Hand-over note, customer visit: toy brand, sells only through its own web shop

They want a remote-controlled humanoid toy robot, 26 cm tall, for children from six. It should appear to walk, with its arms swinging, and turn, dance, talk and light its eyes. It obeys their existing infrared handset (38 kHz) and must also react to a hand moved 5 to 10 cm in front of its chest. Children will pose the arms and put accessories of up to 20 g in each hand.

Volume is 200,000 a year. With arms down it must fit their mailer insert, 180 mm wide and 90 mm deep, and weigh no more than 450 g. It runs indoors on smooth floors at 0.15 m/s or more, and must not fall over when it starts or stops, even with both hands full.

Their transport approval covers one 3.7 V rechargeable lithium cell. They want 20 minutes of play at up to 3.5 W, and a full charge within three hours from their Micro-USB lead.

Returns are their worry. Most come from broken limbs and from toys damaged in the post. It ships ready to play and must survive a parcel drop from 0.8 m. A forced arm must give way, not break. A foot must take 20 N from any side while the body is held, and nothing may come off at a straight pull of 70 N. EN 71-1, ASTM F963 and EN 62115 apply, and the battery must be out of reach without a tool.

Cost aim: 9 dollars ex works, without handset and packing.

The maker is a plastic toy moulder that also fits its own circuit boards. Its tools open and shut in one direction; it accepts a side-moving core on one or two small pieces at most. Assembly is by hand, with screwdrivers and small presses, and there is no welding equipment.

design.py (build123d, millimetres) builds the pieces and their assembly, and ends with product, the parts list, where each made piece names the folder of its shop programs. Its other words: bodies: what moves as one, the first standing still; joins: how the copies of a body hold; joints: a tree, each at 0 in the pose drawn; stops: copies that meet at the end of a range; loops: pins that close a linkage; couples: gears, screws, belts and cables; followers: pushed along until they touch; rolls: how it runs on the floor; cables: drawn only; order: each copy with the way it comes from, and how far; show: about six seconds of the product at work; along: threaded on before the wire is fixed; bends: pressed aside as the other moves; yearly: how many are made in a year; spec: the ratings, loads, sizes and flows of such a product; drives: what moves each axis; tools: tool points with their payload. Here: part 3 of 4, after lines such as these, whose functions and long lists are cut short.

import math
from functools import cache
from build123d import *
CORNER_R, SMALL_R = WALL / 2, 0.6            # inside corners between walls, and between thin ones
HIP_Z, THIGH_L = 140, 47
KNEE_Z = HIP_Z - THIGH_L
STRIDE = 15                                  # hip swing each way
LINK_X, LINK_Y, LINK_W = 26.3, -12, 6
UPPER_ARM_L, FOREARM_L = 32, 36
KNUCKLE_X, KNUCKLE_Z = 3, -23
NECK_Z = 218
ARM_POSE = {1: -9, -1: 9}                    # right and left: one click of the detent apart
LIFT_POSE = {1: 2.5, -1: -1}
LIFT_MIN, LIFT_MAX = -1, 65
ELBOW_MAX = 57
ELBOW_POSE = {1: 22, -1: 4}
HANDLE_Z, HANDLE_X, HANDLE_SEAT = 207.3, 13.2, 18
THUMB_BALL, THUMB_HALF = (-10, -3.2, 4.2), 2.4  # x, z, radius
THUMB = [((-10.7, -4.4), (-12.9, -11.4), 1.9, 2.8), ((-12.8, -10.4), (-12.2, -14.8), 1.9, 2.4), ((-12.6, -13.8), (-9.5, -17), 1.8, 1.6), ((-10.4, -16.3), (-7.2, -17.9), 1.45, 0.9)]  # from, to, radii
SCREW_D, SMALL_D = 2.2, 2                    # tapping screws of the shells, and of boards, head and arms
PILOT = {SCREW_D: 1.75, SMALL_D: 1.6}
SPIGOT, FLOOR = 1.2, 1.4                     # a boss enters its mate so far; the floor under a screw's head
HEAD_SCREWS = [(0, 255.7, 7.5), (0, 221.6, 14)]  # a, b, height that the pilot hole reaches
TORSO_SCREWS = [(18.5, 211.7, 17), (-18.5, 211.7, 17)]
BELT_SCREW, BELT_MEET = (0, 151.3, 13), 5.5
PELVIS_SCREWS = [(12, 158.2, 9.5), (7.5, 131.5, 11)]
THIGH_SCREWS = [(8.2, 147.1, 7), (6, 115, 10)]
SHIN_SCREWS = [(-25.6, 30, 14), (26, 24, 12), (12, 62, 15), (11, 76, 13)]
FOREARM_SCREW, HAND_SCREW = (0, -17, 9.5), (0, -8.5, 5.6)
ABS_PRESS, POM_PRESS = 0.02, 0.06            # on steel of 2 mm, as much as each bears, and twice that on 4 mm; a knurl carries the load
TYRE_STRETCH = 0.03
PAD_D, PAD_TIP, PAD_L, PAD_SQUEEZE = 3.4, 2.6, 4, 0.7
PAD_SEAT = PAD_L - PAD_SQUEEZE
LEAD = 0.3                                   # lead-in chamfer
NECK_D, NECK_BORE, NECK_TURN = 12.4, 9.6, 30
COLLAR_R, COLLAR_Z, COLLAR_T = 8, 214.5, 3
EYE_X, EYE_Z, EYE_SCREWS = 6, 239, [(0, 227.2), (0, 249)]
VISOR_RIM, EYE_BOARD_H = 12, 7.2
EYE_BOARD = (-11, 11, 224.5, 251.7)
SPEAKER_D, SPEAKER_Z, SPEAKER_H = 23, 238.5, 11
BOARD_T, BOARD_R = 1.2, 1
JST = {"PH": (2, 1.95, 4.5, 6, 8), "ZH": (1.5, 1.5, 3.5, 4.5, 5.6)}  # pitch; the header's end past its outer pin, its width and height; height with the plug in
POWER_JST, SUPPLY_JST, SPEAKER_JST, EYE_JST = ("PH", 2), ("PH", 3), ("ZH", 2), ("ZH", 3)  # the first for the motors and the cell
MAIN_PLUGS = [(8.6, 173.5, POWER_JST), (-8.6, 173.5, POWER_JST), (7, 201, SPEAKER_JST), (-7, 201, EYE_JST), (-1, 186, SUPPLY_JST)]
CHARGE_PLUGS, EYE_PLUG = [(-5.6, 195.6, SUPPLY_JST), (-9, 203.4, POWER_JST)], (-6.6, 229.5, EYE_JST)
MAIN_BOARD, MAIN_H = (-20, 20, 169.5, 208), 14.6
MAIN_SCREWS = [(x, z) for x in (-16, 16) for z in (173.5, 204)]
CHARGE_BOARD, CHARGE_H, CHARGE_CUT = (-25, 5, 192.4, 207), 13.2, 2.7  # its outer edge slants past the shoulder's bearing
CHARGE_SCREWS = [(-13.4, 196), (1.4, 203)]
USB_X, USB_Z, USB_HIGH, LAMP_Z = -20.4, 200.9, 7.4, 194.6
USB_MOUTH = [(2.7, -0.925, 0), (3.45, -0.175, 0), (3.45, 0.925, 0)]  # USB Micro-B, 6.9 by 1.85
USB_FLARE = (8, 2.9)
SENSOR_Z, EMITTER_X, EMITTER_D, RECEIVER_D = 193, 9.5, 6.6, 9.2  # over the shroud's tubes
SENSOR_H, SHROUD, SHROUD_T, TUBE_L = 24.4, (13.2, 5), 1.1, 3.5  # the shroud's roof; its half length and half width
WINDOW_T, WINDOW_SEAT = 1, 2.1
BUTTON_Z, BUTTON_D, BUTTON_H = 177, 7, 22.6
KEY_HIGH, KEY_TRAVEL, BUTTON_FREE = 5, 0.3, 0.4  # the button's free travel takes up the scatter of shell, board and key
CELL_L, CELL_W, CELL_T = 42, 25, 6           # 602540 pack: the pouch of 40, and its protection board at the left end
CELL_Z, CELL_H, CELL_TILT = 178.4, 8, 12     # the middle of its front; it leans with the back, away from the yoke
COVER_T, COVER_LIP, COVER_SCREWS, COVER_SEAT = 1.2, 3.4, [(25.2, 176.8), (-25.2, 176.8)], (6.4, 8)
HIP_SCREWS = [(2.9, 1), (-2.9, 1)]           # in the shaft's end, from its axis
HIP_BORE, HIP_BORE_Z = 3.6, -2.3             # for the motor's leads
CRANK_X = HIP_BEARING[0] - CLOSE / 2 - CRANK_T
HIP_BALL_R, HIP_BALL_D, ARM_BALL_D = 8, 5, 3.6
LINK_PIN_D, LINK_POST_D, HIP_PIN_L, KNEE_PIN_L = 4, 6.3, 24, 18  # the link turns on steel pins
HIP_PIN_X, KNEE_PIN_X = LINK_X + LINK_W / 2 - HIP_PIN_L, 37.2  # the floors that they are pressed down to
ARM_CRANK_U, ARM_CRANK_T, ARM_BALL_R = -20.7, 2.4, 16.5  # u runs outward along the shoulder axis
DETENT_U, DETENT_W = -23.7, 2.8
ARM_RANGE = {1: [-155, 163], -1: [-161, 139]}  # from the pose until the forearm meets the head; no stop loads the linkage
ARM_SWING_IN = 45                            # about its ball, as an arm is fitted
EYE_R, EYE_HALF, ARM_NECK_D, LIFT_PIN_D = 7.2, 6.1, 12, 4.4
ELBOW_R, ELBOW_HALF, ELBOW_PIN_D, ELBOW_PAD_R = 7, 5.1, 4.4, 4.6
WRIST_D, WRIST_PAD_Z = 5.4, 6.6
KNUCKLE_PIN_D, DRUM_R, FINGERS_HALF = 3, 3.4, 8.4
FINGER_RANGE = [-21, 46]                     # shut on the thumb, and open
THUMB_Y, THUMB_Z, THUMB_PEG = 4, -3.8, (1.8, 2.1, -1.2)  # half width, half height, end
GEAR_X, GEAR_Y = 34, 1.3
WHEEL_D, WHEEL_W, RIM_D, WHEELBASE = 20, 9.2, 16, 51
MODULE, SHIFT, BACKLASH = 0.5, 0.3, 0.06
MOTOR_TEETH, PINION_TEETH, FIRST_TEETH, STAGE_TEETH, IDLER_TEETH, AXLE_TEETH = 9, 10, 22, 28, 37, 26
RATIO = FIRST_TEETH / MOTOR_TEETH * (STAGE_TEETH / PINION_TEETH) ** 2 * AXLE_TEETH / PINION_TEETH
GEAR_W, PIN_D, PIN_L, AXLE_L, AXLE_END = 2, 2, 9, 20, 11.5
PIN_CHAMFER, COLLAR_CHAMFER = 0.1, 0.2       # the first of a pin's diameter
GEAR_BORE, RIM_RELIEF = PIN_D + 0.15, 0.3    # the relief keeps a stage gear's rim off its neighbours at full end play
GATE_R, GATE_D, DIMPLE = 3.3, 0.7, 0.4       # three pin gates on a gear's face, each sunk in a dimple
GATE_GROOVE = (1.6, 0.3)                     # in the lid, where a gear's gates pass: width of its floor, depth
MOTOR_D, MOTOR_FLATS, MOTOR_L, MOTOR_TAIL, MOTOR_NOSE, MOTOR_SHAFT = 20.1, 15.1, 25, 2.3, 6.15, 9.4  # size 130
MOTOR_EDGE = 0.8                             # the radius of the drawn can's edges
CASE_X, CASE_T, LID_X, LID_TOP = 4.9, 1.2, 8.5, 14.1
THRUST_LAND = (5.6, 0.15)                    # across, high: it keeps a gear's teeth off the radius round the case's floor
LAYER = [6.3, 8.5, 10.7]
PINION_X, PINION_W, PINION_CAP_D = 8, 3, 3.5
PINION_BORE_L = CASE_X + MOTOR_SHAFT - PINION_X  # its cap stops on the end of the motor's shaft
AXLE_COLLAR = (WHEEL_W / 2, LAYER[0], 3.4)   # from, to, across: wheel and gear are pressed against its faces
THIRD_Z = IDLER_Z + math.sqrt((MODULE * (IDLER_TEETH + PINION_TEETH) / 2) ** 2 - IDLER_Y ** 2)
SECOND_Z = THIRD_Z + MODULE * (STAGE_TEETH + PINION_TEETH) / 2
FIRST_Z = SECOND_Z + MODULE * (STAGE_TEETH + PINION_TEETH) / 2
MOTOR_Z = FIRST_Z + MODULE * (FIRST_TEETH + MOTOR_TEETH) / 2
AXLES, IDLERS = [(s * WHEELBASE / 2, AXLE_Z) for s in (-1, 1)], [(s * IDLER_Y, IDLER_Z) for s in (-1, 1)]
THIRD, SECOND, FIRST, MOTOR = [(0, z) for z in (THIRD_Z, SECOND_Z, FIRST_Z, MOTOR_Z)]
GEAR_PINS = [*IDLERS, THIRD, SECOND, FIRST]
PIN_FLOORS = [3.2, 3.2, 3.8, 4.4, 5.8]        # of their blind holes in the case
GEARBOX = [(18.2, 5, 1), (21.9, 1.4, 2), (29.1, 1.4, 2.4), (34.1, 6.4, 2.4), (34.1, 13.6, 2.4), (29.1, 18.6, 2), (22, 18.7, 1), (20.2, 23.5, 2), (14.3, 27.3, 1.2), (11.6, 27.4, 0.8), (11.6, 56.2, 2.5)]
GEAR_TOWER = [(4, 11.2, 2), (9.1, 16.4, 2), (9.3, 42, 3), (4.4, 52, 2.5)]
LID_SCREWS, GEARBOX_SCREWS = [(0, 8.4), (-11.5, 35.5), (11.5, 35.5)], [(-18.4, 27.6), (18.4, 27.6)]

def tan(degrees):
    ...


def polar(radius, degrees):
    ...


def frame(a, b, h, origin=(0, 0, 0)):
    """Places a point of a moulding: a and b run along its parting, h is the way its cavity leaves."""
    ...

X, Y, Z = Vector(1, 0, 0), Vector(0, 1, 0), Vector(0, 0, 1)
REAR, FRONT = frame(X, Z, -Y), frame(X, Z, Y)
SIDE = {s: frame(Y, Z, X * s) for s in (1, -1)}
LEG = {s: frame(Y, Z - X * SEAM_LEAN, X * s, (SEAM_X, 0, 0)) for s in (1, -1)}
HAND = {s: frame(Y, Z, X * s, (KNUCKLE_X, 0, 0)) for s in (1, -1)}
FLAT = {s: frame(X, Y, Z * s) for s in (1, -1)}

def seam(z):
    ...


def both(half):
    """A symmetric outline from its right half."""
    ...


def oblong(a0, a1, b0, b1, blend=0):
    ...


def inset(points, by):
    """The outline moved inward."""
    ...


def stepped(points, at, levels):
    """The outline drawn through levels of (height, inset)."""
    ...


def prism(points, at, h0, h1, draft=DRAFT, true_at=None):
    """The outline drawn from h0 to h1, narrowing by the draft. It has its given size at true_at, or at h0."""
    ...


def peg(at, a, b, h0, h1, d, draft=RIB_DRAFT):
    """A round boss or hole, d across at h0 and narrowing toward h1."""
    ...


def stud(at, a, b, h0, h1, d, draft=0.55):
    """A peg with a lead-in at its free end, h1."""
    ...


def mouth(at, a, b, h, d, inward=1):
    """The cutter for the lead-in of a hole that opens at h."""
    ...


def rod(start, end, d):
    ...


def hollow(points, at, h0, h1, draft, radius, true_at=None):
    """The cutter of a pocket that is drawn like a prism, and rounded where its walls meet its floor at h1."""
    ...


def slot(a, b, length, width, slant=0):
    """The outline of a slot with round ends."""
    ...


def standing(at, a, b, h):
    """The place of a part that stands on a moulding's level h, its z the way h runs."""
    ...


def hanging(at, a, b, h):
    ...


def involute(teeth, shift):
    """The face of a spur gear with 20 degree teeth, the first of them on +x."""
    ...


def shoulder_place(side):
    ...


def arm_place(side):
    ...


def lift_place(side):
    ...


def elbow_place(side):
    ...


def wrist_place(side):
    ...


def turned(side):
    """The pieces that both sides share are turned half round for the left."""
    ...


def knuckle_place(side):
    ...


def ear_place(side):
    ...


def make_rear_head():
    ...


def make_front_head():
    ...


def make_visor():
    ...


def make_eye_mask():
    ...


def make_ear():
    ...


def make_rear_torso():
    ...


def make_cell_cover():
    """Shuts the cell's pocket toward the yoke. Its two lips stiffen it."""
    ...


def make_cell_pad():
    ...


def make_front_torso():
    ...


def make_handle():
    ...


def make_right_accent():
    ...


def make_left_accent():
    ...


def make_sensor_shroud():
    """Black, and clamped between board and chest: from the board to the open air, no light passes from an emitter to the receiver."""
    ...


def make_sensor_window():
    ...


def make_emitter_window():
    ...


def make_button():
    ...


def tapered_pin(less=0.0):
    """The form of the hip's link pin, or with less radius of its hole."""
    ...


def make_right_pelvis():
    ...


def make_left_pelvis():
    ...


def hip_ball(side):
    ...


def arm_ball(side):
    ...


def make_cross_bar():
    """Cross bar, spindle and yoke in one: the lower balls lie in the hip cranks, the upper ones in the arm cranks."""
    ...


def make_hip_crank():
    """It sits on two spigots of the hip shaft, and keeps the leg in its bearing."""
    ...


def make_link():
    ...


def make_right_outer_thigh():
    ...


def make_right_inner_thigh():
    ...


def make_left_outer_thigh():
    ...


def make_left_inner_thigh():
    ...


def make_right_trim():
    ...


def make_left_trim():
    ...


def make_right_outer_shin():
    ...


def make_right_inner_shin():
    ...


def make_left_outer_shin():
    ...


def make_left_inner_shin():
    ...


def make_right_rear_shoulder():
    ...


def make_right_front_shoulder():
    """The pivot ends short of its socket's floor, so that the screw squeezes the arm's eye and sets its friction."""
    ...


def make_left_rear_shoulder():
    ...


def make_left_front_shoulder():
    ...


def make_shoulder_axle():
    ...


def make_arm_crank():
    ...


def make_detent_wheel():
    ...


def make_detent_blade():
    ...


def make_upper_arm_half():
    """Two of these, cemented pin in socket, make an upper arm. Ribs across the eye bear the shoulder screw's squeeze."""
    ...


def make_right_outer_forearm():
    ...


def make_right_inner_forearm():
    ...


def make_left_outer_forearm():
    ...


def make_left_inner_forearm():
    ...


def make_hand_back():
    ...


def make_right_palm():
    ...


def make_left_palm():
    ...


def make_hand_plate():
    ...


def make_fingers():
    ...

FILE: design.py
@cache
def make_thumb():
    with BuildPart() as thumb:
        x, z, r = THUMB_BALL
        with Locations(Pos(x, 0, z) * Rot(90, 0, 0)):
            Cylinder(r, 2 * THUMB_HALF)
        fillet(thumb.edges().filter_by(GeomType.CIRCLE), THUMB_HALF - 0.2)
        for start, end, r0, r1 in THUMB:
            along = FRONT(*end) - FRONT(*start)
            add(Solid.make_cone(r0, r1, along.length, Plane(FRONT(*start), x_dir=Y, z_dir=along)))
        add([stepped(oblong(-9.4, -5.4, THUMB_Z - 2.7, THUMB_Z + 2.7, 0.6), at, [(0, 0), (1.3, 0.1), (1.9, 0.8)]) for at in (REAR, FRONT)])
        w, h, end = THUMB_PEG
        add(stepped(oblong(-w, w, THUMB_Z - h, THUMB_Z + h), SIDE[1], [(-6.5, 0), (end - LEAD, 0), (end, LEAD)]))
    return thumb.part


def make_friction_pad():
    with BuildPart() as pad:
        Cone(PAD_D / 2, PAD_TIP / 2, PAD_L, align=(Align.CENTER, Align.CENTER, Align.MIN))
    return pad.part


# ---------------------------------------------------------------- wheel drive
def motor_outline(grow):
    """The section of a 130 motor."""
    with BuildSketch() as section:
        Circle(MOTOR_D / 2 + grow)
        Rectangle(30, MOTOR_FLATS + 2 * grow, mode=Mode.INTERSECT)
        fillet(section.vertices(), MOTOR_EDGE + grow)
    return section.sketch


def gearbox_ear(y, z):
    slant = 57 if y > 0 else 123
    back = polar(2, slant)
    return slot(y - back[0], z - back[1], 8.4, 4.4, slant)

@cache
def make_gearbox_case():
    """The motor slides into its sleeve, which keys it by its flats; the inner shin shuts it in."""
    at, floor, (land, sunk) = SIDE[1], CASE_X + CASE_T, THRUST_LAND
    with BuildPart() as bore:
        extrude(Plane.YZ.offset(CASE_X) * Pos(0, MOTOR_Z) * motor_outline(0.08), -13, taper=-0.5)
        fillet(bore.faces().sort_by(Axis.X)[-1].edges(), SMALL_R)
    with BuildPart() as case:
        add(prism(both(GEARBOX), at, CASE_X, LID_X, -0.6, true_at=LID_X))
        add(hollow(inset(both(GEARBOX), 1.15), at, LID_X + 1, floor - sunk, 0.6, SMALL_R, true_at=LID_X), mode=Mode.SUBTRACT)
        add([peg(at, *p, floor, floor - 2 * sunk, land, -45) for p in (*IDLERS, THIRD, *AXLES)])
        add([*(peg(at, *p, CASE_X, 2, 4.6, 0.6) for p in LID_SCREWS), *(peg(at, *p, CASE_X, LID_X, 4.6, -0.6 if p[0] else 0.6) for p in LID_SCREWS),
             *(prism(gearbox_ear(*p), at, CASE_X, floor, 0) for p in GEARBOX_SCREWS), *(peg(at, 0, z, floor - sunk, LAYER[1] - 0.2, 4.2, 0) for z in (SECOND_Z, FIRST_Z))])
        add([peg(at, *p, CASE_X, x - 1, 4.2, 0.6) for p, x in zip(GEAR_PINS[:-1], PIN_FLOORS)])
        add(extrude(Plane.YZ.offset(CASE_X) * Pos(0, MOTOR_Z) * motor_outline(1.4), -12, taper=0.6, mode=Mode.PRIVATE))
        add(bore.part, mode=Mode.SUBTRACT)
        add([peg(at, 0, MOTOR_Z, 0, 9, MOTOR_NOSE + 0.15, 0), *(peg(at, *p, x, 9, PIN_D - ABS_PRESS, 0) for p, x in zip(GEAR_PINS, PIN_FLOORS)), *(peg(at, *p, 0, 9, AXLE_COLLAR[2] + 0.2, 0) for p in AXLES),
             *(peg(at, *p, 9, 0, PILOT[SMALL_D], 0.55) for p in LID_SCREWS), *(peg(at, *p, 0, 9, SMALL_D + 0.2, 0) for p in GEARBOX_SCREWS)], mode=Mode.SUBTRACT)
        add([mouth(at, *p, (LAYER[1] - 0.2 if p in (SECOND, FIRST) else floor) + 0.1, PIN_D, -1) for p in GEAR_PINS], mode=Mode.SUBTRACT)
    return case.part


def gate_grooves():
    """The rings that keep the lid clear of the gates' vestiges; a gear at full end play bears on the lands beside them."""
    half, deep = GATE_GROOVE[0] / 2, GATE_GROOVE[1]
    with BuildPart() as ring:
        with BuildSketch(Plane.XZ):
            with Locations((GATE_R, 0)):
                Polygon((-half - 2 * deep, -deep), (half + 2 * deep, -deep), (half, deep), (-half, deep), align=None)
        revolve(axis=Axis.Z)
    return [standing(SIDE[1], *p, x) * ring.part for p, x in (*((p, LID_X) for p in (*IDLERS, *AXLES)), (SECOND, LID_TOP - CASE_T))]


@cache
def make_gearbox_lid():
    at, top = SIDE[1], LID_X + CASE_T
    with BuildPart() as lid:
        add(prism(both(GEARBOX), at, LID_X, top, 0))
        add([stepped(both(GEAR_TOWER), at, [(top, 0), (LID_TOP - 0.9, 0.06), (LID_TOP, 0.9)]), *(peg(at, *p, LID_X, top, 5.2, 0) for p in LID_SCREWS[1:]),
             *(peg(at, *p, top, LID_TOP - 1, 4.6, 1) for p in IDLERS), *(peg(at, *p, top, 12.8, 4.6, 1) for p in AXLES)])
        add(hollow(inset(both(GEAR_TOWER), 1.2), at, LID_X - 1, LID_TOP - CASE_T, 1, SMALL_R, true_at=top), mode=Mode.SUBTRACT)
        add(gate_grooves(), mode=Mode.SUBTRACT)
        add(peg(at, 0, THIRD_Z, LID_TOP - 1, LAYER[2], 3.95, 0))
        add([mouth(at, *THIRD, LAYER[2], PIN_D + 0.1), *(mouth(at, *p, LID_X, PIN_D + 0.2) for p in AXLES), *(mouth(at, *p, LID_TOP - CASE_T, PIN_D + 0.1) for p in (SECOND, FIRST))], mode=Mode.SUBTRACT)
        add([*(peg(at, *p, 8, 16, PIN_D + 0.1, 0) for p in GEAR_PINS), *(peg(at, *p, 8, 11.8, PIN_D + 0.2, 0) for p in AXLES),
             *(peg(at, *p, 8, 11, SMALL_D + 0.2, 0) for p in LID_SCREWS), peg(at, 0, MOTOR_Z, 12, 16, PINION_CAP_D + 0.9, 0)], mode=Mode.SUBTRACT)
    return lid.part


def gear_face(pinion=0):
    """The frame on the face that is gated: the one without a pinion."""
    return FLAT[-1] if pinion > 0 else frame(X, Y, Z, (0, 0, GEAR_W))


def gates():
    return [polar(GATE_R, turn) for turn in (0, 120, 240)]


def spur(teeth, shift, bore, pinion=0, relief=0.0):
    """A moulded gear on z = 0; pinion: 1 or -1 adds the next stage's pinion above or below it."""
    at = gear_face(pinion)
    with BuildPart() as gear:
        with BuildSketch(Plane.XY.offset(relief)):
            add(involute(teeth, shift))
        extrude(amount=GEAR_W - relief)
        if pinion:
            with BuildSketch(Plane.XY.offset(GEAR_W if pinion > 0 else relief)):
                add(involute(PINION_TEETH, SHIFT))
            extrude(amount=pinion * (LAYER[1] - LAYER[0] + relief))
        Hole(bore / 2)
        if bore < PIN_D:
            add(mouth(FLAT[1], 0, 0, -0.1, bore), mode=Mode.SUBTRACT)
        add([peg(at, *p, 0.1, -DIMPLE, 2.3, 15) for p in gates()], mode=Mode.SUBTRACT)
        add([peg(at, *p, -DIMPLE, -0.1, GATE_D, 0) for p in gates()])  # what stays of each gate
    return gear.part


def make_motor_pinion():
    bore = PIN_D - POM_PRESS
    with BuildPart() as pinion:
        with BuildSketch():
            add(involute(MOTOR_TEETH, SHIFT))
        extrude(amount=PINION_W)
        add(stud(FLAT[1], 0, 0, PINION_W, PINION_BORE_L + 0.9, PINION_CAP_D))
        add([peg(FLAT[1], 0, 0, -1, PINION_BORE_L, bore, 0), mouth(FLAT[1], 0, 0, -0.1, bore)], mode=Mode.SUBTRACT)
    return pinion.part


def make_first_gear():
    return spur(FIRST_TEETH, -SHIFT, GEAR_BORE, pinion=1)


def make_stage_gear():
    return spur(STAGE_TEETH, -SHIFT, GEAR_BORE, pinion=-1, relief=RIM_RELIEF)


def make_idler():
    return spur(IDLER_TEETH, -SHIFT, GEAR_BORE)


def make_axle_gear():
    return spur(AXLE_TEETH, SHIFT, PIN_D - POM_PRESS)


def steel_pin(length, d=PIN_D):  # the rolled knurls are drawn plain
    with BuildPart() as pin:
        Cylinder(d / 2, length, align=(Align.CENTER, Align.CENTER, Align.MIN))
        chamfer(pin.edges().filter_by(GeomType.CIRCLE), PIN_CHAMFER * d)
    return pin.part


def make_gear_pin():
    return steel_pin(PIN_L)


def make_hip_link_pin():
    with BuildPart() as pin:
        add(tapered_pin())
        rims = pin.edges().filter_by(GeomType.CIRCLE).sort_by(Axis.Z)
        chamfer([rims[0], rims[-1]], PIN_CHAMFER * LINK_PIN_D)
    return pin.part


def make_knee_link_pin():
    return steel_pin(KNEE_PIN_L, LINK_PIN_D)


def make_wheel_axle():
    """The collar runs in the gearbox's wall."""
    start, (x0, x1, d) = AXLE_END - AXLE_L, AXLE_COLLAR
    with BuildPart() as axle:
        add(steel_pin(AXLE_L))
        with Locations((0, 0, x0 - start)):
            Cylinder(d / 2, x1 - x0, align=(Align.CENTER, Align.CENTER, Align.MIN))
        chamfer(axle.edges().filter_by(GeomType.CIRCLE).group_by(SortBy.RADIUS)[-1], COLLAR_CHAMFER)
    return axle.part


def make_wheel():
    r, w = RIM_D / 2, WHEEL_W / 2
    bore = (PIN_D - ABS_PRESS) / 2
    half = [(bore, w - LEAD), (bore + LEAD, w), (2.4, w), (2.5, 0.8), (r - 1.4, 0.8), (r - 1.3, w), (r - LEAD - 0.05, w), (r - 0.05, w - LEAD)]
    with BuildPart() as wheel:
        with BuildSketch(Plane.XZ) as section:
            Polygon(*half, (r, 0), *((x, -z) for x, z in reversed(half)), align=None)
            fillet([corner for corner in section.vertices() if 0 < abs(corner.Y) < 1], CORNER_R)  # where the web meets hub and rim
        revolve(axis=Axis.Z)
    return wheel.part


def make_tyre():
    with BuildPart() as tyre:
        Cylinder(WHEEL_D / 2, WHEEL_W)
        chamfer(tyre.edges().filter_by(GeomType.CIRCLE), 0.6)
        with PolarLocations(WHEEL_D / 2, 20, start_angle=9):
            Cylinder(0.45, WHEEL_W, mode=Mode.SUBTRACT)
        Hole(RIM_D / 2 * (1 - TYRE_STRETCH))
    return tyre.part


# ---------------------------------------------------------------- boards
def board_spot(at, span, x, z):
    """Where a point of the robot lies on a board that stands on the frame at, about the board's middle."""
    return x, (z - (span[2] + span[3]) / 2) * (1 if at is REAR else -1)


def board_place(at, span, h):
    return standing(at, 0, (span[2] + span[3]) / 2, h)


def board_corners(span, cut=0):
    half = (span[3] - span[2]) / 2
    return [(span[0], -half), (span[1], -half), (span[1], half), (span[0] + cut, half)]


def bare_board(at, span, screws, cut=0):
    with BuildPart() as board:
        with BuildSketch() as edge:
            Polygon(*board_corners(span, cut), align=None)
            fillet(edge.vertices(), BOARD_R)
            with Locations(*(board_spot(at, span, *p) for p in screws)):
                Circle(SMALL_D / 2 + 0.1, mode=Mode.SUBTRACT)
        extrude(amount=BOARD_T)
    return board.part


def make_main_board():
    return bare_board(FRONT, MAIN_BOARD, MAIN_SCREWS)


def make_charge_board():
    return bare_board(REAR, CHARGE_BOARD, CHARGE_SCREWS, CHARGE_CUT)


def make_eye_board():
    return bare_board(FRONT, EYE_BOARD, EYE_SCREWS)


# ---------------------------------------------------------------- bought parts
def tapping_screw(d, length):
    r, high = 0.95 * d, 0.83 * d
    with BuildPart() as screw:
        with BuildSketch(Plane.XZ):
            Polygon((0, -length), (0.2, -length), (d / 2, 0.8 * d - length), (d / 2, 0), (r, 0), (r, 0.58 * high), (0.67 * r, high), (0, high), align=None)
        revolve(axis=Axis.Z)
        with Locations((0, 0, high)):
            Box(1.05 * d, 0.25 * d, d, mode=Mode.SUBTRACT)
            Box(0.25 * d, 1.05 * d, d, mode=Mode.SUBTRACT)
    return screw.part


def make_motor_can():
    with BuildPart() as can:
        extrude(motor_outline(0), -MOTOR_L)
        fillet(can.faces().sort_by(Axis.Z)[-1].edges(), MOTOR_EDGE - 0.1)
        add([rod((0, 0, -MOTOR_L - MOTOR_TAIL), (0, 0, -MOTOR_L), 10), rod((0, 0, 0), (0, 0, 1.7), MOTOR_NOSE)])
        with Locations(*((s * 4, 7.5, -23) for s in (1, -1))):
            Box(1.6, 3, 0.4)  # solder tags
        add([rod((0, 0, -26.3), (0, 0, 2), PIN_D + 0.06), rod((0, 0, -20), (0, 0, -3), 13)], mode=Mode.SUBTRACT)
    return can.part


def make_motor_rotor():
    with BuildPart() as rotor:
        add([rod((0, 0, -26.2), (0, 0, MOTOR_SHAFT), PIN_D), rod((0, 0, -19.9), (0, 0, -3.1), 12.4)])
    return rotor.part


def make_speaker():
    with BuildPart() as speaker:
        with BuildSketch(Plane.XZ):
            Polygon((0, -4.6), (6, -4.6), (6, -2.6), (SPEAKER_D / 2, -2), (SPEAKER_D / 2, 0), (9.4, 0), (4, -1.4), (0, -0.8), align=None)
        revolve(axis=Axis.Z)
    return speaker.part


def make_cell():
    with BuildPart() as cell:
        Box(CELL_L, CELL_W, CELL_T, align=(Align.CENTER, Align.CENTER, Align.MIN))
        fillet(cell.edges(), 1.5)
    return cell.part


@cache
def make_plug(series, ways):
    """JST PH or ZH: the keyed header with its plug in."""
    pitch, end, width, high, mated = JST[series]
    length = (ways - 1) * pitch + 2 * end
    with BuildPart() as plug:
        Box(length, width, high, align=(Align.CENTER, Align.CENTER, Align.MIN))
        with Locations((0, 0.3, high)):
            Box(length - 0.7, width - 1.1, mated - high, align=(Align.CENTER, Align.CENTER, Align.MIN))
        with Locations((0, -width / 2, high)):
            Box(1.2, 1, high + 1, mode=Mode.SUBTRACT)
    return plug.part


def make_usb_socket():
    mouth = both(USB_MOUTH)
    with BuildPart() as socket:
        add(stepped(mouth, FLAT[1], [(0, -0.3), (USB_HIGH - 0.6, -0.3), (USB_HIGH, USB_MOUTH[2][0] - USB_FLARE[0] / 2)]))
        add(prism(mouth, FLAT[1], USB_HIGH - 3.5, USB_HIGH, 0) - prism(oblong(-2.5, 2.5, 0.05, 0.65), FLAT[1], 0, USB_HIGH - 0.8, 0), mode=Mode.SUBTRACT)
    return socket.part


def make_key_body():
    with BuildPart() as key:
        Box(6, 6, 3.6, align=(Align.CENTER, Align.CENTER, Align.MIN))
        add([rod((0, 0, 2.2 - KEY_TRAVEL), (0, 0, 3), 4.5), rod((0, 0, 3), (0, 0, 4), 3.6)], mode=Mode.SUBTRACT)
    return key.part


def make_key_plunger():
    with BuildPart() as plunger:
        add([rod((0, 0, 2.2), (0, 0, 3), 4.4), rod((0, 0, 3), (0, 0, KEY_HIGH), 3.5)])
    return plunger.part


# ---------------------------------------------------------------- places
SIDES = {1: "right", -1: "left"}
SEAT = SPIGOT + FLOOR


def flip(place, side):
    """The place on the left side that mirrors one on the right, for a round part."""
    z = Plane(place).z_dir
    return Plane((side * place.position.X, place.position.Y, place.position.Z), z_dir=(side * z.X, z.Y, z.Z)).location


def on_shoulder(side, swing=0):
    return turned(side) * shoulder_place(1) * Plane.YZ.location * Rot(0, 0, side * swing)


def cell_place(depth=0):
    return standing(REAR, 0, CELL_Z, CELL_H) * Rot(CELL_TILT, 0, 0) * Pos(0, 0, depth)


def gearbox_place(side):
    return Pos(side * GEAR_X, GEAR_Y, 0) * turned(side)


def in_gearbox(side, x, y, z, phase=0):
    return gearbox_place(side) * Plane.YZ.location * Pos(y, z, x) * Rot(0, 0, phase)


def meshed(phase, teeth, centre, mate_teeth, mate_centre):
    """The angle at which a gear's first tooth stands, so that it meshes with one whose first tooth stands at phase."""
    way = math.degrees(math.atan2(mate_centre[1] - centre[1], mate_centre[0] - centre[0]))
    return way + 180 + 180 / mate_teeth - (phase - way) * teeth / mate_teeth


IDLER_PHASE = [meshed(0, PINION_TEETH, THIRD, IDLER_TEETH, p) for p in IDLERS]
AXLE_PHASE = [meshed(phase, IDLER_TEETH, p, AXLE_TEETH, q) for phase, p, q in zip(IDLER_PHASE, IDLERS, AXLES)]
SECOND_PHASE = meshed(0, STAGE_TEETH, THIRD, PINION_TEETH, SECOND)
FIRST_PHASE = meshed(SECOND_PHASE, STAGE_TEETH, SECOND, PINION_TEETH, FIRST)
MOTOR_PHASE = meshed(FIRST_PHASE, FIRST_TEETH, FIRST, MOTOR_TEETH, MOTOR)
PLUGS = [(hanging(at, x, z, h), kind) for at, h, table in ((FRONT, MAIN_H, MAIN_PLUGS), (REAR, CHARGE_H, CHARGE_PLUGS), (FRONT, EYE_BOARD_H, [EYE_PLUG])) for x, z, kind in table]
PLUG_NAMES = {POWER_JST: "Plug and header", SUPPLY_JST: "Supply plug and header", SPEAKER_JST: "Speaker plug and header", EYE_JST: "Eye plug and header"}
PADS = [hanging(REAR, 0, COLLAR_Z, COLLAR_R + PAD_SEAT)]  # the neck's; then for each arm: outer and inner cheek, wrist, knuckle
for s in SIDES:
    PADS += [*(elbow_place(s) * hanging(SIDE[s * k], 0, -ELBOW_PAD_R, ELBOW_HALF + PAD_SEAT) for k in (1, -1)),
             elbow_place(s) * hanging(SIDE[s], 0, WRIST_PAD_Z - FOREARM_L, WRIST_D / 2 + PAD_SEAT),
             wrist_place(s) * hanging(FLAT[1], s * KNUCKLE_X, 0, KNUCKLE_Z + DRUM_R + PAD_SEAT)]

# Where the screws sit, by what they close.
SHELL_SCREWS = {"torso": [*(standing(REAR, a, b, SEAT) for a, b, _ in TORSO_SCREWS), standing(REAR, *BELT_SCREW[:2], BELT_MEET + FLOOR)],
                "pelvis": [standing(SIDE[1], a, b, SEAT) for a, b, _ in PELVIS_SCREWS]}
SMALL_SCREWS = {"head": [standing(REAR, a, b, SEAT) for a, b, _ in HEAD_SCREWS],
                "main board": [hanging(FRONT, *p, MAIN_H) for p in MAIN_SCREWS],
                "charge board": [hanging(REAR, *p, CHARGE_H) for p in CHARGE_SCREWS],
                "cell cover": [hanging(REAR, *p, COVER_SEAT[0]) for p in COVER_SCREWS],
                "handle": [hanging(REAR, s * HANDLE_X, HANDLE_Z, HANDLE_SEAT - FLOOR) for s in SIDES]}
for s, side in SIDES.items():
    SHELL_SCREWS |= {f"{side} thigh": [flip(standing(LEG[-1], a, b, SEAT), s) for a, b, _ in THIGH_SCREWS],
                     f"{side} shin": [flip(standing(LEG[-1], a, b, SEAT), s) for a, b, _ in SHIN_SCREWS],
                     f"{side} hip": [flip(standing(SIDE[-1], y, HIP_Z + z, -CRANK_X), s) for y, z in HIP_SCREWS],
                     f"{side} shoulder": [arm_place(s) * standing(REAR, 0, 0, EYE_HALF + SEAT)],
                     f"{side} detent": [on_shoulder(s) * hanging(FLAT[1], 0, 0, DETENT_U - 1.2)]}
    SMALL_SCREWS |= {f"{side} lid": [in_gearbox(s, LID_X + CASE_T, *p) for p in LID_SCREWS],
                     f"{side} gearbox": [in_gearbox(s, CASE_X, *p) * Rot(180, 0, 0) for p in GEARBOX_SCREWS],
                     f"{side} forearm": [elbow_place(s) * flip(standing(SIDE[-1], *FOREARM_SCREW[:2], SEAT), s)],
                     f"{side} hand": [wrist_place(s) * flip(standing(HAND[-1], *HAND_SCREW[:2], SEAT), s)]}


if __name__ == "__main__":
    shell_screw, small_screw, long_screw = tapping_screw(SCREW_D, 8), tapping_screw(SMALL_D, 6), tapping_screw(SMALL_D, 10)
    pin, axle, wheel, tyre = make_gear_pin(), make_wheel_axle(), make_wheel(), make_tyre()
    pinion, first_gear, stage_gear, idler, axle_gear = make_motor_pinion(), make_first_gear(), make_stage_gear(), make_idler(), make_axle_gear()
    can, rotor, pad = make_motor_can(), make_motor_rotor(), make_friction_pad()
    assembly = Compound(children=[
        Location() * make_rear_torso(),  # Rear torso shell-1
        Location() * make_front_torso(),  # Front torso shell-1
        Pos(0, -HANDLE_SEAT, HANDLE_Z) * make_handle(),  # Handle-1
        Location() * make_right_accent(),  # Right waist accent-1
        Location() * make_left_accent(),  # Left waist accent-1
        standing(FRONT, 0, SENSOR_Z, SENSOR_H) * make_sensor_shroud(),  # Sensor shroud-1
        standing(FRONT, 0, SENSOR_Z, SENSOR_H + WINDOW_SEAT) * make_sensor_window(),  # Sensor window-1
        *[standing(FRONT, s * EMITTER_X, SENSOR_Z, SENSOR_H + WINDOW_SEAT) * make_emitter_window() for s in SIDES],  # Emitter window
        standing(FRONT, 0, BUTTON_Z, BUTTON_H) * make_button(),  # Power button-1
        board_place(FRONT, MAIN_BOARD, MAIN_H) * make_main_board(),  # Main board-1
        standing(FRONT, 0, BUTTON_Z, MAIN_H + BOARD_T) * make_key_body(),  # Power key-1
        standing(FRONT, 0, BUTTON_Z, MAIN_H + BOARD_T) * make_key_plunger(),  # Power key plunger-1
        board_place(REAR, CHARGE_BOARD, CHARGE_H) * make_charge_board(),  # Charge board-1
        standing(REAR, USB_X, USB_Z, CHARGE_H + BOARD_T) * Rot(0, 0, 90) * make_usb_socket(),  # Charging socket-1
        cell_place() * make_cell(),  # Cell-1
        cell_place(CELL_T) * make_cell_pad(),  # Cell pad-1
        Location() * make_cell_cover(),  # Cell cover-1
        *[place * make_plug(*kind) for place, kind in PLUGS if kind == POWER_JST],  # Plug and header
        *[place * make_plug(*kind) for place, kind in PLUGS if kind == SUPPLY_JST],  # Supply plug and header
        *[place * make_plug(*kind) for place, kind in PLUGS if kind == SPEAKER_JST],  # Speaker plug and header
        *[place * make_plug(*kind) for place, kind in PLUGS if kind == EYE_JST],  # Eye plug and header
        Location() * make_rear_head(),  # Rear head shell-1
        Location() * make_front_head(),  # Front head shell-1
        Location() * make_visor(),  # Visor-1
        Location() * make_eye_mask(),  # Eye mask-1
        board_place(FRONT, EYE_BOARD, EYE_BOARD_H) * make_eye_board(),  # Eye board-1
        standing(REAR, 0, SPEAKER_Z, SPEAKER_H) * make_speaker(),  # Speaker-1
        *[ear_place(s) * make_ear() for s in SIDES],  # Ear
        Location() * make_right_pelvis(),  # Right pelvis half-1
        Location() * make_left_pelvis(),  # Left pelvis half-1
        Location() * make_cross_bar(),  # Cross bar-1
        *[turned(s) * Pos(CRANK_X, 0, HIP_Z) * Plane.YZ.location * make_hip_crank() for s in SIDES],  # Hip crank
        *[Pos(s * LINK_X, LINK_Y, HIP_Z) * make_link() for s in SIDES],  # Leg link
        *[flip(standing(SIDE[1], LINK_Y, HIP_Z, HIP_PIN_X), s) * make_hip_link_pin() for s in SIDES],  # Hip link pin
        *[flip(hanging(SIDE[1], LINK_Y, KNEE_Z, KNEE_PIN_X), s) * make_knee_link_pin() for s in SIDES],  # Knee link pin
        Location() * make_right_outer_thigh(),  # Right outer thigh-1
        Location() * make_right_inner_thigh(),  # Right inner thigh-1
        Location() * make_left_outer_thigh(),  # Left outer thigh-1
        Location() * make_left_inner_thigh(),  # Left inner thigh-1
        Location() * make_right_trim(),  # Right thigh trim-1
        Location() * make_left_trim(),  # Left thigh trim-1
        Location() * make_right_outer_shin(),  # Right outer shin-1
        Location() * make_right_inner_shin(),  # Right inner shin-1
        Location() * make_left_outer_shin(),  # Left outer shin-1
        Location() * make_left_inner_shin(),  # Left inner shin-1
        *[gearbox_place(s) * make_gearbox_case() for s in SIDES],  # Gearbox case
        *[gearbox_place(s) * make_gearbox_lid() for s in SIDES],  # Gearbox lid
        *[in_gearbox(s, CASE_X, *MOTOR) * can for s in SIDES],  # Motor
        *[in_gearbox(s, CASE_X, *MOTOR) * rotor for s in SIDES],  # Motor rotor
        *[in_gearbox(s, PINION_X, *MOTOR, MOTOR_PHASE) * pinion for s in SIDES],  # Motor pinion
        *[in_gearbox(s, LAYER[1], *FIRST, FIRST_PHASE) * first_gear for s in SIDES],  # First gear
        *[in_gearbox(s, x, *p, phase) * stage_gear for s in SIDES for x, p, phase in ((LAYER[2], SECOND, SECOND_PHASE), (LAYER[1], THIRD, 0))],  # Stage gear
        *[in_gearbox(s, LAYER[0], *p, phase) * idler for s in SIDES for p, phase in zip(IDLERS, IDLER_PHASE)],  # Idler
        *[in_gearbox(s, LAYER[0], *p, phase) * axle_gear for s in SIDES for p, phase in zip(AXLES, AXLE_PHASE)],  # Axle gear
        *[in_gearbox(s, x, *p) * pin for s in SIDES for p, x in zip(GEAR_PINS, PIN_FLOORS)],  # Gear pin
        *[in_gearbox(s, AXLE_END - AXLE_L, *p) * axle for s in SIDES for p in AXLES],  # Wheel axle
        *[in_gearbox(s, 0, *p) * wheel for s in SIDES for p in AXLES],  # Wheel
        *[in_gearbox(s, 0, *p) * tyre for s in SIDES for p in AXLES],  # Tyre
        arm_place(1) * make_right_rear_shoulder(),  # Right rear shoulder-1
        arm_place(1) * make_right_front_shoulder(),  # Right front shoulder-1
        arm_place(-1) * make_left_rear_shoulder(),  # Left rear shoulder-1
        arm_place(-1) * make_left_front_shoulder(),  # Left front shoulder-1
        *[on_shoulder(s, ARM_POSE[s]) * make_shoulder_axle() for s in SIDES],  # Shoulder axle
        *[on_shoulder(s, ARM_POSE[s]) * make_detent_wheel() for s in SIDES],  # Detent wheel
        *[on_shoulder(s) * make_arm_crank() for s in SIDES],  # Arm crank
        *[on_shoulder(s) * make_detent_blade() for s in SIDES],  # Detent blade
        *[lift_place(s) * turned(s * k) * make_upper_arm_half() for s in SIDES for k in (1, -1)],  # Upper arm half
        elbow_place(1) * make_right_outer_forearm(),  # Right outer forearm-1
        elbow_place(1) * make_right_inner_forearm(),  # Right inner forearm-1
        elbow_place(-1) * make_left_outer_forearm(),  # Left outer forearm-1
        elbow_place(-1) * make_left_inner_forearm(),  # Left inner forearm-1
        wrist_place(1) * make_right_palm(),  # Right palm-1
        wrist_place(-1) * make_left_palm(),  # Left palm-1
        *[wrist_place(s) * turned(s) * make_hand_back() for s in SIDES],  # Hand back
        *[wrist_place(s) * turned(s) * make_hand_plate() for s in SIDES],  # Hand plate
        *[wrist_place(s) * Pos(0, THUMB_Y, 0) * turned(s) * make_thumb() for s in SIDES],  # Thumb
        *[knuckle_place(s) * make_fingers() for s in SIDES],  # Fingers
        *[place * pad for place in PADS],  # Friction pad
        *[place * shell_screw for places in SHELL_SCREWS.values() for place in places],  # Shell screw
        *[place * small_screw for places in SMALL_SCREWS.values() for place in places],  # Small screw
        *[hanging(FRONT, *p, EYE_BOARD_H) * long_screw for p in EYE_SCREWS],  # Eye board screw
    ])


# ---------------------------------------------------------------- the product
def screws(what):
    """The names of the screws that close one thing."""
    for name, table in (("Shell screw", SHELL_SCREWS), ("Small screw", SMALL_SCREWS)):
        if what in table:
            before = sum(len(table[key]) for key in list(table)[:list(table).index(what)])
            return [f"{name}-{before + k + 1}" for k in range(len(table[what]))]


def xyz(point):
    return [round(v, 4) for v in Vector(point)]


def way(place, direction):
    return (place * Pos(direction)).position - place.position


def hinge(name, on, moves, place, axis, limits=None, **more):
    return {"name": name, "type": "hinge", "on": on, "moves": moves, "at": xyz(place.position), "axis": xyz(way(place, axis)), **({"range": limits} if limits else {}), **more}


def put(copies, coming=None, travel=30):
    return {"put": [copies] if isinstance(copies, str) else copies, **({"from": xyz(coming), "travel": travel} if coming else {})}


def group(name, *steps):
    return {"group": name, "steps": list(steps)}


def wire(colour, points, d=0.8):
    """One lead along (body, corner) pairs, with its corners rounded: 28 AWG is 0.8 across, 26 AWG 1."""
    bend = 3.6 * d
    spots = [Vector(p) for _, p in points]
    runs = [b - a for a, b in zip(spots, spots[1:])]
    through = [(points[0][0], spots[0], runs[0])]
    for (name, _), spot, before, after in zip(points[1:], spots[1:], runs, runs[1:]):
        back = bend * tan(max(before.get_angle(after), 30) / 2)
        through += [(name, spot - before.normalized() * back, before), (name, spot + after.normalized() * back, after)]
    through += [(points[-1][0], spots[-1], runs[-1])]
    return {"d": d, "finish": f"{colour} plastic", "through": [[name, xyz(p), xyz(w.normalized())] for name, p, w in through]}


def over(name, *points):
    return [(name, p) for p in points]


def pole(plug, k, out=0):
    """Where lead k (1 or -1) leaves a plug."""
    place, (series, ways) = PLUGS[plug]
    pitch, *_, mated = JST[series]
    return (place * Pos(k * pitch * (ways - 1) / 2, 0.3, mated + out)).position


def made(names, material, finish, **more):
    return {name: {"folder": name.lower().replace(" ", "_"), "material": material, "finish": finish, **more} for name in names}


def handed(*names):
    return [f"{side} {name}" for name in names for side in ("Right", "Left")]


WHITE, RED, BLACK = "#f4f3f0 plastic", "#c4101a plastic", "#141414 plastic"
MOTOR_NAME, KEY_NAME = "130-size brushed DC motor 3.7 V 1.5 W, 9000 rpm, knurled shaft, with 100 nF across its tags", "tact switch 6 x 6 x 5, 12 V 50 mA, 1.6 N"
pieces = {
    **made(["Rear torso shell", "Front torso shell", "Handle", "Rear head shell", "Front head shell", "Upper arm half", "Hand back", "Thumb", "Fingers",
            *handed("pelvis half", "outer thigh", "inner thigh", "outer shin", "inner shin", "outer forearm", "inner forearm", "palm")], "ABS", WHITE),
    **made(["Power button", "Hand plate", *handed("waist accent", "thigh trim", "rear shoulder", "front shoulder")], "ABS", RED),
    **made(["Eye mask", "Sensor shroud", "Cell cover", "Gearbox case", "Gearbox lid", "Wheel"], "ABS", BLACK),
    **made(["Ear"], "ABS", "#a9abae paint"),
    **made(["Visor", "Sensor window", "Emitter window"], "PC", "#2a1216 clear"),
    **made(["Leg link", "Shoulder axle"], "acetal (POM)", BLACK),
    **made(["Cross bar", "Hip crank", "Arm crank", "Motor pinion", "Stage gear", "Axle gear"], "acetal (POM)", "#e8e4d4 plastic"),
    **made(["Detent blade"], "acetal (POM)", "#e8e4d4 plastic", flexible=True),
    **made(["First gear", "Idler", "Detent wheel"], "PA6", "#ddd6bc plastic"),
    **made(["Tyre", "Friction pad"], "TPE", "black rubber"),
    **made(["Cell pad"], "foam", "black rubber"),
    **made(["Gear pin", "Wheel axle", "Hip link pin", "Knee link pin"], "cold-heading steel C10C", "nickel"),
    **made(["Main board", "Charge board", "Eye board"], "FR4", "black"),
    "Motor": {"bought": MOTOR_NAME, "material": "steel", "finish": "zinc steel", "grams": 12},
    "Motor rotor": {"bought": MOTOR_NAME, "material": "steel", "finish": "steel", "grams": 5},
    "Power key": {"bought": KEY_NAME, "finish": BLACK, "grams": 0.2},
    "Power key plunger": {"bought": KEY_NAME, "finish": BLACK, "grams": 0.05},
    "Speaker": {"bought": "speaker 23 mm, 8 ohm 0.5 W", "finish": BLACK, "grams": 4},
    "Cell": {"bought": "lithium-ion pouch cell 602540, 3.7 V 600 mAh, 42 long with protection board that has its own thermistor", "finish": "aluminium", "grams": 13},
    "Plug and header": {"bought": "JST PH connector, 2-way header with plug, 2 A", "finish": "#efe9d8 plastic", "grams": 0.3},
    "Supply plug and header": {"bought": "JST PH connector, 3-way header with plug, 2 A", "finish": "#efe9d8 plastic", "grams": 0.4},
    "Speaker plug and header": {"bought": "JST ZH connector, 2-way header with plug, 1 A", "finish": "#efe9d8 plastic", "grams": 0.15},
    "Eye plug and header": {"bought": "JST ZH connector, 3-way header with plug, 1 A", "finish": "#efe9d8 plastic", "grams": 0.2},
    "Charging socket": {"bought": "USB Micro-B socket, upright, 7.4 high, black nickel shell, 5 V 1.8 A", "finish": "blackened steel", "grams": 0.3},
    "Shell screw": {"bought": "TAPPING 2.2x8"},
    "Small screw": {"bought": "TAPPING 2x6"},
    "Eye board screw": {"bought": "TAPPING 2x10"},
}

plugs = [f"{PLUG_NAMES[kind]}-{sum(other == kind for _, other in PLUGS[:k + 1])}" for k, (_, kind) in enumerate(PLUGS)]

bodies = {"torso": ["Rear torso shell-1"],
          "head": ["Rear head shell-1", "Front head shell-1", "Visor-1", "Eye mask-1", "Eye board-1", "Speaker-1", "Ear-1", "Ear-2", plugs[7], "Eye board screw-1", "Eye board screw-2", *screws("head")],
          "button": ["Power button-1"],
          "key": ["Power key plunger-1"],
          "cross bar": ["Cross bar-1"]}
windows = ["Sensor window-1", "Emitter window-1", "Emitter window-2"]
joins = [["Right waist accent-1", "Rear torso shell-1", "glue"], ["Left waist accent-1", "Rear torso shell-1", "glue"],
         *([pane, "Sensor shroud-1", "glue"] for pane in windows),
         ["Speaker-1", "Rear head shell-1", "glue"], ["Power key-1", "Main board-1", "solder"], ["Charging socket-1", "Charge board-1", "solder"],
         ["Cell pad-1", "Rear torso shell-1", "glue"],  # self-adhesive; the cell itself lies free between pad and cover
         # only the header is soldered, and its plug pulls out; the two are drawn as one
         *([plug, f"{board} board-1", "solder"] for plug, board in zip(plugs, ["Main"] * 5 + ["Charge"] * 2 + ["Eye"]))]
joints = [hinge("neck", "torso", "head", Pos(0, 0, NECK_Z), Z, [-NECK_TURN, NECK_TURN], holds_by=["Friction pad-1", "Rear head shell-1"]),
          *({"name": f"power {name}", "type": "slide", "on": "torso", "moves": name, "at": [0, y, BUTTON_Z], "axis": [0, -1, 0], "range": [0, travel]}
            for name, y, travel in (("button", BUTTON_H, BUTTON_FREE + KEY_TRAVEL), ("key", MAIN_H + BOARD_T + 3, KEY_TRAVEL)))]
followers = [{"joint": "power key", "between": ["Power key plunger-1", "Power button-1"], "toward": -1}]
stops = [*({"joint": "neck", "at": at, "between": ["Front head shell-1", "Front torso shell-1"]} for at in (-NECK_TURN, NECK_TURN)),
         {"joint": "power button", "at": 0, "between": ["Power button-1", "Front torso shell-1"]},
         *({"joint": "power key", "at": at, "between": ["Power key plunger-1", "Power key-1"]} for at in (0, KEY_TRAVEL))]
loops, couples, bends, drives, tools, rolling, groups = [], [], [], [], [], [], []

for s, side in SIDES.items():
    n, Side, out = (3 - s) // 2, side.title(), X * s
    one, two = (lambda name: f"{name}-{n}"), (lambda name: [f"{name}-{2 * n - 1}", f"{name}-{2 * n}"])
    own = lambda name: f"{Side} {name}-1"
    pins, (second, third), ends = [f"Gear pin-{5 * n - k}" for k in range(5)], two("Stage gear"), ("rear", "front")[::s]

    # The leg: thigh and link are a parallelogram, and the cross bar ties it to the other leg.
    # The hips have no brake: the floor holds the stride through the wheels and their gear trains, here called load
    bodies |= {f"{side} thigh": [own("outer thigh"), own("inner thigh"), own("thigh trim"), one("Hip crank"), *screws(f"{side} thigh"), *screws(f"{side} hip")],
               f"{side} link": [one("Leg link")],
               f"{side} shin": [own("outer shin"), own("inner shin"), one("Knee link pin"), one("Gearbox case"), one("Gearbox lid"), one("Motor"), *pins, *screws(f"{side} shin"), *screws(f"{side} lid"), *screws(f"{side} gearbox")]}
    joints += [hinge(f"{side} hip", "torso", f"{side} thigh", Pos(s * 15, 0, HIP_Z), X, [-STRIDE, STRIDE] if s > 0 else None, **({"holds_by": "load"} if s > 0 else {})),
               hinge(f"{side} knee", f"{side} thigh", f"{side} shin", Pos(s * seam(KNEE_Z), 0, KNEE_Z), X),
               hinge(f"{side} link", "torso", f"{side} link", Pos(s * LINK_X, LINK_Y, HIP_Z), X)]
    # As the bar turns, each ball runs outward in its fork and on an arc toward the spindle; the arc is given as a straight slot
    hip_track, arm_track = Z - X * (HIP_BALL_R / hip_ball(s).X), way(on_shoulder(s), -Y) - X * (ARM_BALL_R / arm_ball(s).X)
    loops += [{"between": [f"{side} link", f"{side} shin"], "at": [s * LINK_X, LINK_Y, KNEE_Z], "axis": [1, 0, 0]},
              {"between": [f"{side} thigh", "cross bar"], "type": "slot", "at": xyz(hip_ball(s)), "axis": [1, 0, 0], "along": xyz(hip_track.normalized())},
              {"between": [f"{side} arm crank", "cross bar"], "type": "slot", "at": xyz(arm_ball(s)), "axis": xyz(way(on_shoulder(s), Z)), "along": xyz(arm_track.normalized())}]
    joins += [[own("thigh trim"), own("outer thigh"), "glue"], [one("Motor pinion"), one("Motor rotor"), "press"], *([pin, one("Gearbox case"), "press"] for pin in pins),
              [one("Hip link pin"), own("pelvis half"), "press"], [one("Knee link pin"), own("outer shin"), "press"]]

    # the wheel drive: 9:22, 10:28, 10:28, and 10:26 through an idler to each axle
    turning = {"rotor": ([one("Motor rotor"), one("Motor pinion")], MOTOR), "first gear": ([one("First gear")], FIRST), "second gear": ([second], SECOND), "third gear": ([third], THIRD)}
    for k, end in enumerate(ends):
        shaft, hub, tread, gear = (two(name)[k] for name in ("Wheel axle", "Wheel", "Tyre", "Axle gear"))
        turning |= {f"{end} wheel": ([shaft, hub, tread, gear], AXLES[k]), f"{end} idler": ([two("Idler")[k]], IDLERS[k])}
        joins += [[hub, shaft, "press"], [gear, shaft, "press"], [tread, hub, "press"]]  # the tyre is stretched over its rim
        rolling += [[f"{side} {end} wheel", tread]]
        groups += [group(f"{side} {end} wheel", put(hub), put(tread, -out, 12)), group(f"{side} {end} axle", put(shaft), put(gear, out, 10))]
    for name, (copies, centre) in turning.items():
        bodies[f"{side} {name}"] = copies
        joints += [hinge(f"{side} {name}", f"{side} shin", f"{side} {name}", Pos(in_gearbox(s, LAYER[1], *centre).position), -X)]
    train = [("rear idler", "rear wheel", AXLE_TEETH / IDLER_TEETH), ("third gear", "rear idler", IDLER_TEETH / PINION_TEETH), ("front idler", "third gear", PINION_TEETH / IDLER_TEETH),
             ("front wheel", "front idler", IDLER_TEETH / AXLE_TEETH), ("second gear", "third gear", STAGE_TEETH / PINION_TEETH),
             ("first gear", "second gear", STAGE_TEETH / PINION_TEETH), ("rotor", "first gear", FIRST_TEETH / MOTOR_TEETH)]
    couples += [{"follows": f"{side} {a}", "drive": f"{side} {b}", "ratio": -ratio, "between": [turning[a][0][-1], turning[b][0][-1]]} for a, b, ratio in train]
    # 0.75 mN m at 9000 rpm and 1.1 mN m at the driver's limit of 0.51 A, through five meshes that pass 70% in all; the tyres slip at about 13 mN m
    drives += [{"joint": f"{side} rear wheel", "by": [one("Motor"), one("Motor rotor")], "rated": round(0.00075 * RATIO * 0.7, 3), "peak": round(0.0011 * RATIO * 0.7, 3), "speed": round(9000 * 6 / RATIO)}]

    # the arm: the crank rocks with the stride, and carries the arm by the detent
    upper = two("Upper arm half")
    outer_pad, inner_pad, wrist_pad, finger_pad = (f"Friction pad-{4 * n - 2 + k}" for k in range(4))
    bodies |= {f"{side} arm crank": [one("Arm crank"), one("Detent blade")],
               f"{side} shoulder": [own("rear shoulder"), own("front shoulder"), one("Shoulder axle"), one("Detent wheel"), *screws(f"{side} shoulder"), *screws(f"{side} detent")],
               f"{side} upper arm": upper,
               f"{side} forearm": [own("outer forearm"), own("inner forearm"), outer_pad, inner_pad, wrist_pad, *screws(f"{side} forearm")],
               f"{side} hand": [own("palm"), one("Hand back"), one("Hand plate"), one("Thumb"), finger_pad, *screws(f"{side} hand")],
               f"{side} fingers": [one("Fingers")]}
    lift, bend = [LIFT_MIN - LIFT_POSE[s], LIFT_MAX - LIFT_POSE[s]], [-ELBOW_POSE[s], ELBOW_MAX - ELBOW_POSE[s]]
    joints += [hinge(f"{side} arm swing", "torso", f"{side} arm crank", shoulder_place(s) * Pos(s * (ARM_CRANK_U + 1), 0, 0), X),
               hinge(f"{side} shoulder", f"{side} arm crank", f"{side} shoulder", shoulder_place(s) * Pos(s * (ARM_CRANK_U + 1), 0, 0), X, ARM_RANGE[s], holds_by=[one("Detent blade"), one("Detent wheel")]),
               hinge(f"{side} arm lift", f"{side} shoulder", f"{side} upper arm", arm_place(s), -Y * s, lift, holds_by=[own("rear shoulder"), upper[0]]),
               hinge(f"{side} elbow", f"{side} upper arm", f"{side} forearm", elbow_place(s), X, bend, holds_by=[outer_pad, upper[0]]),
               hinge(f"{side} wrist", f"{side} forearm", f"{side} hand", wrist_place(s), Z * s, holds_by=[wrist_pad, own("palm")]),
               hinge(f"{side} fingers", f"{side} hand", f"{side} fingers", knuckle_place(s), -Y, FINGER_RANGE, holds_by=[finger_pad, one("Fingers")])]
    stops += [*({"joint": f"{side} arm lift", "at": at, "between": [copy, own("rear shoulder")]} for at, copy in zip(lift, upper[::-1])),
              *({"joint": f"{side} elbow", "at": at, "between": [upper[0], own("outer forearm")]} for at in bend)]
    joins += [[*upper, "glue"], [one("Hand plate"), one("Hand back"), "glue"], [one("Thumb"), own("palm"), "glue"]]
    bends += [[one("Detent blade"), one("Detent wheel")]]
    tools += [{"on": own("palm"), "at": xyz((wrist_place(s) * Pos(-4 * s, 0, -19)).position), "payload_kg": 0.02}]

    palmward, elbow_in, axle_in, behind_arm = way(wrist_place(s), -out), way(elbow_place(s), -out), way(on_shoulder(s), -Z), way(arm_place(s), -Y)
    groups += [
        group(f"{side} gearbox", put(one("Gearbox case")), put(pins, out, 12), put([one("Motor"), one("Motor rotor")], -out, 25), put(one("Motor pinion"), out, 10),
              *(put(f"@{side} {end} axle", out, 24) for end in ends), *(put(f"@{side} {end} wheel", -out, 30) for end in ends),
              put(two("Idler"), out, 12), put([third, one("First gear")], out, 12), put(second, out, 12), put(one("Gearbox lid"), out, 12), put(screws(f"{side} lid"), out, 12)),
        group(f"{side} pelvis", put(own("pelvis half")), put(one("Hip link pin"), out, 24)),
        group(f"{side} thigh", put(own("inner thigh")), put(one("Leg link"), out), put(own("outer thigh"), out), put(screws(f"{side} thigh"), -out)),
        group(f"{side} leg", put(own("outer shin")), put(one("Knee link pin"), -out, 20), put(f"@{side} gearbox", -out, 45), put(screws(f"{side} gearbox"), -out, 40), put(f"@{side} thigh", -out, 45),
              put(own("inner shin"), -out, 45), put(screws(f"{side} shin"), -out, 40), put(f"@{side} pelvis", -out), put(one("Hip crank"), -out, 20), put(screws(f"{side} hip"), -out, 24)),
        group(f"{side} hand", put(own("palm")), put(one("Fingers"), -palmward), put(finger_pad, -palmward, 10), put(one("Hand back"), -palmward, 20), put(screws(f"{side} hand"), palmward, 24), put(one("Hand plate"), -palmward, 20)),
        group(f"{side} upper arm", put(upper[0]), put(upper[1], way(lift_place(s), -out), 15)),
        group(f"{side} inner forearm", put(own("inner forearm")), put(inner_pad, -elbow_in, 15)),
        group(f"{side} limb", put(own("outer forearm")), put([outer_pad, wrist_pad], elbow_in, 15), put(f"@{side} upper arm", elbow_in), put(f"@{side} hand", elbow_in),
              put(f"@{side} inner forearm", elbow_in), put(screws(f"{side} forearm"), elbow_in, 20), put(one("Thumb"), palmward, 12)),
        group(f"{side} arm", put(own("front shoulder")), put(one("Shoulder axle"), behind_arm, 20), put(f"@{side} limb", behind_arm), put(own("rear shoulder"), behind_arm, 24), put(screws(f"{side} shoulder"), behind_arm, 20),
              put(one("Arm crank"), axle_in, 12), put(one("Detent blade"), axle_in, 8), put(one("Detent wheel"), axle_in, 8), put(screws(f"{side} detent"), axle_in, 12))]

joints += [hinge("cross bar", "torso", "cross bar", Pos(0, 0, HIP_Z), Z)]
stops += [{"joint": "right hip", "at": at, "between": ["Right inner thigh-1", "Right pelvis half-1"]} for at in (-STRIDE, STRIDE)]
order = [
    *groups,
    group("eye board", put("Eye board-1"), put(plugs[7], -Y, 10)),
    group("main board", put("Main board-1"), put(plugs[:5], -Y, 10), put(["Power key-1", "Power key plunger-1"], Y, 10)),
    group("charge board", put("Charge board-1"), put(plugs[5:7], Y, 10), put("Charging socket-1", -Y, 10)),
    group("back of head", put("Rear head shell-1"), put("Speaker-1", Y, 20)),
    group("head", put("Front head shell-1"), put("Visor-1", -Y), put("Eye mask-1", -Y, 20), put("@eye board", -Y, 20), put(["Eye board screw-1", "Eye board screw-2"], -Y, 24),
          put(["Ear-1", "Ear-2"], -Y, 15), put("@back of head", -Y), put(screws("head"), -Y)),
    group("shroud", put("Sensor shroud-1"), put(windows, Y, 8)),
    group("chest", put("Front torso shell-1"), put("@shroud", -Y, 40), put("Power button-1", -Y, 40), put("@main board", -Y), put(screws("main board"), -Y)),
    group("back", put("Rear torso shell-1"), put(["Handle-1", "Right waist accent-1", "Left waist accent-1"], -Y, 25), put(screws("handle"), Y), put("@charge board", Y, 25), put(screws("charge board"), Y),
          put("Cell pad-1", Y, 20), put("Cell-1", Y, 20), put("Cell cover-1", Y, 20), put(screws("cell cover"), Y), put("Friction pad-1", Y, 20)),
    group("legs", put("@left leg"), put("Cross bar-1", X, 45), put("@right leg", X, 45), put(screws("pelvis"), X, 50), put("Right thigh trim-1", X, 12), put("Left thigh trim-1", -X, 12)),
    # The chest lies face down in a nest that also bears legs, arms and head, so that each stays where it is laid, and the board's plugs lie open until the back goes on.
    # Each arm is hooked on its ball by the crank's fork, and swung down into its half bearing.
    put("@chest"), put("@legs", -Y, 60),
    *({"put": [f"@{side} arm"], "turn": {"at": xyz(arm_ball(s)), "axis": xyz(way(shoulder_place(s), X)), "angle": ARM_SWING_IN},
       "path": [xyz(way(shoulder_place(s) * Rot(ARM_SWING_IN, 0, 0), Z * 7)), [s * 30, -60, 0]]} for s, side in SIDES.items()),
    put("@head", -Y, 60), put("@back", -Y, 60), put(screws("torso"), -Y),
]

# Rails
#   USB 5 V, 0.3 A: the Micro-B socket on the charge board, to the TP4054 charger and its lamp
#   VBAT 3.7 V, 600 mAh, 0.9 A running and 1.4 A peak: cell - resettable 1.5 A fuse on the charge board - main board's power switch
#   VSYS, the same behind that switch: the chest key turns it on and the controller holds it; a second press, a low cell, idleness or the
#     watchdog lets it go, and then only charger and protection board draw on the cell, about 6 uA. The key also cuts the drives directly
#   3.3 V, 40 mA: regulator on VSYS, for controller, speech memory, infrared receiver and the emitters, 9 mA each and in turn
# Loads
#   right and left motor, 0.4 A running: one bridge each of a DRV8833, leads through hip shaft, thigh and knee. It holds a stalled motor
#     to 0.51 A and 1 W, and the controller, which reads the shunts, stops it after a second. Each start and stop is ramped over 0.4 s,
#     0.7 m/s2 at most against the 2.2 that lifts a wheel (0.8 with both hands laden and forward), and the bridges coast when they are off
#   speaker and eye board: a transistor each on the main board, leads through the neck
#   two infrared emitters, receiver and power key: on the main board itself
# Plugs: cell and motors JST PH 2-way, the supply lead PH 3-way, the speaker ZH 2-way, the eye lead ZH 3-way
# The motor leads are threaded through knee and hip before their plug housings go on. A dab of hot melt relieves each soldered end.
# The supply lead lies in a loop, so that the back can be laid open before it is unplugged.
cables, bore_z = [], HIP_Z + HIP_BORE_Z - 0.2
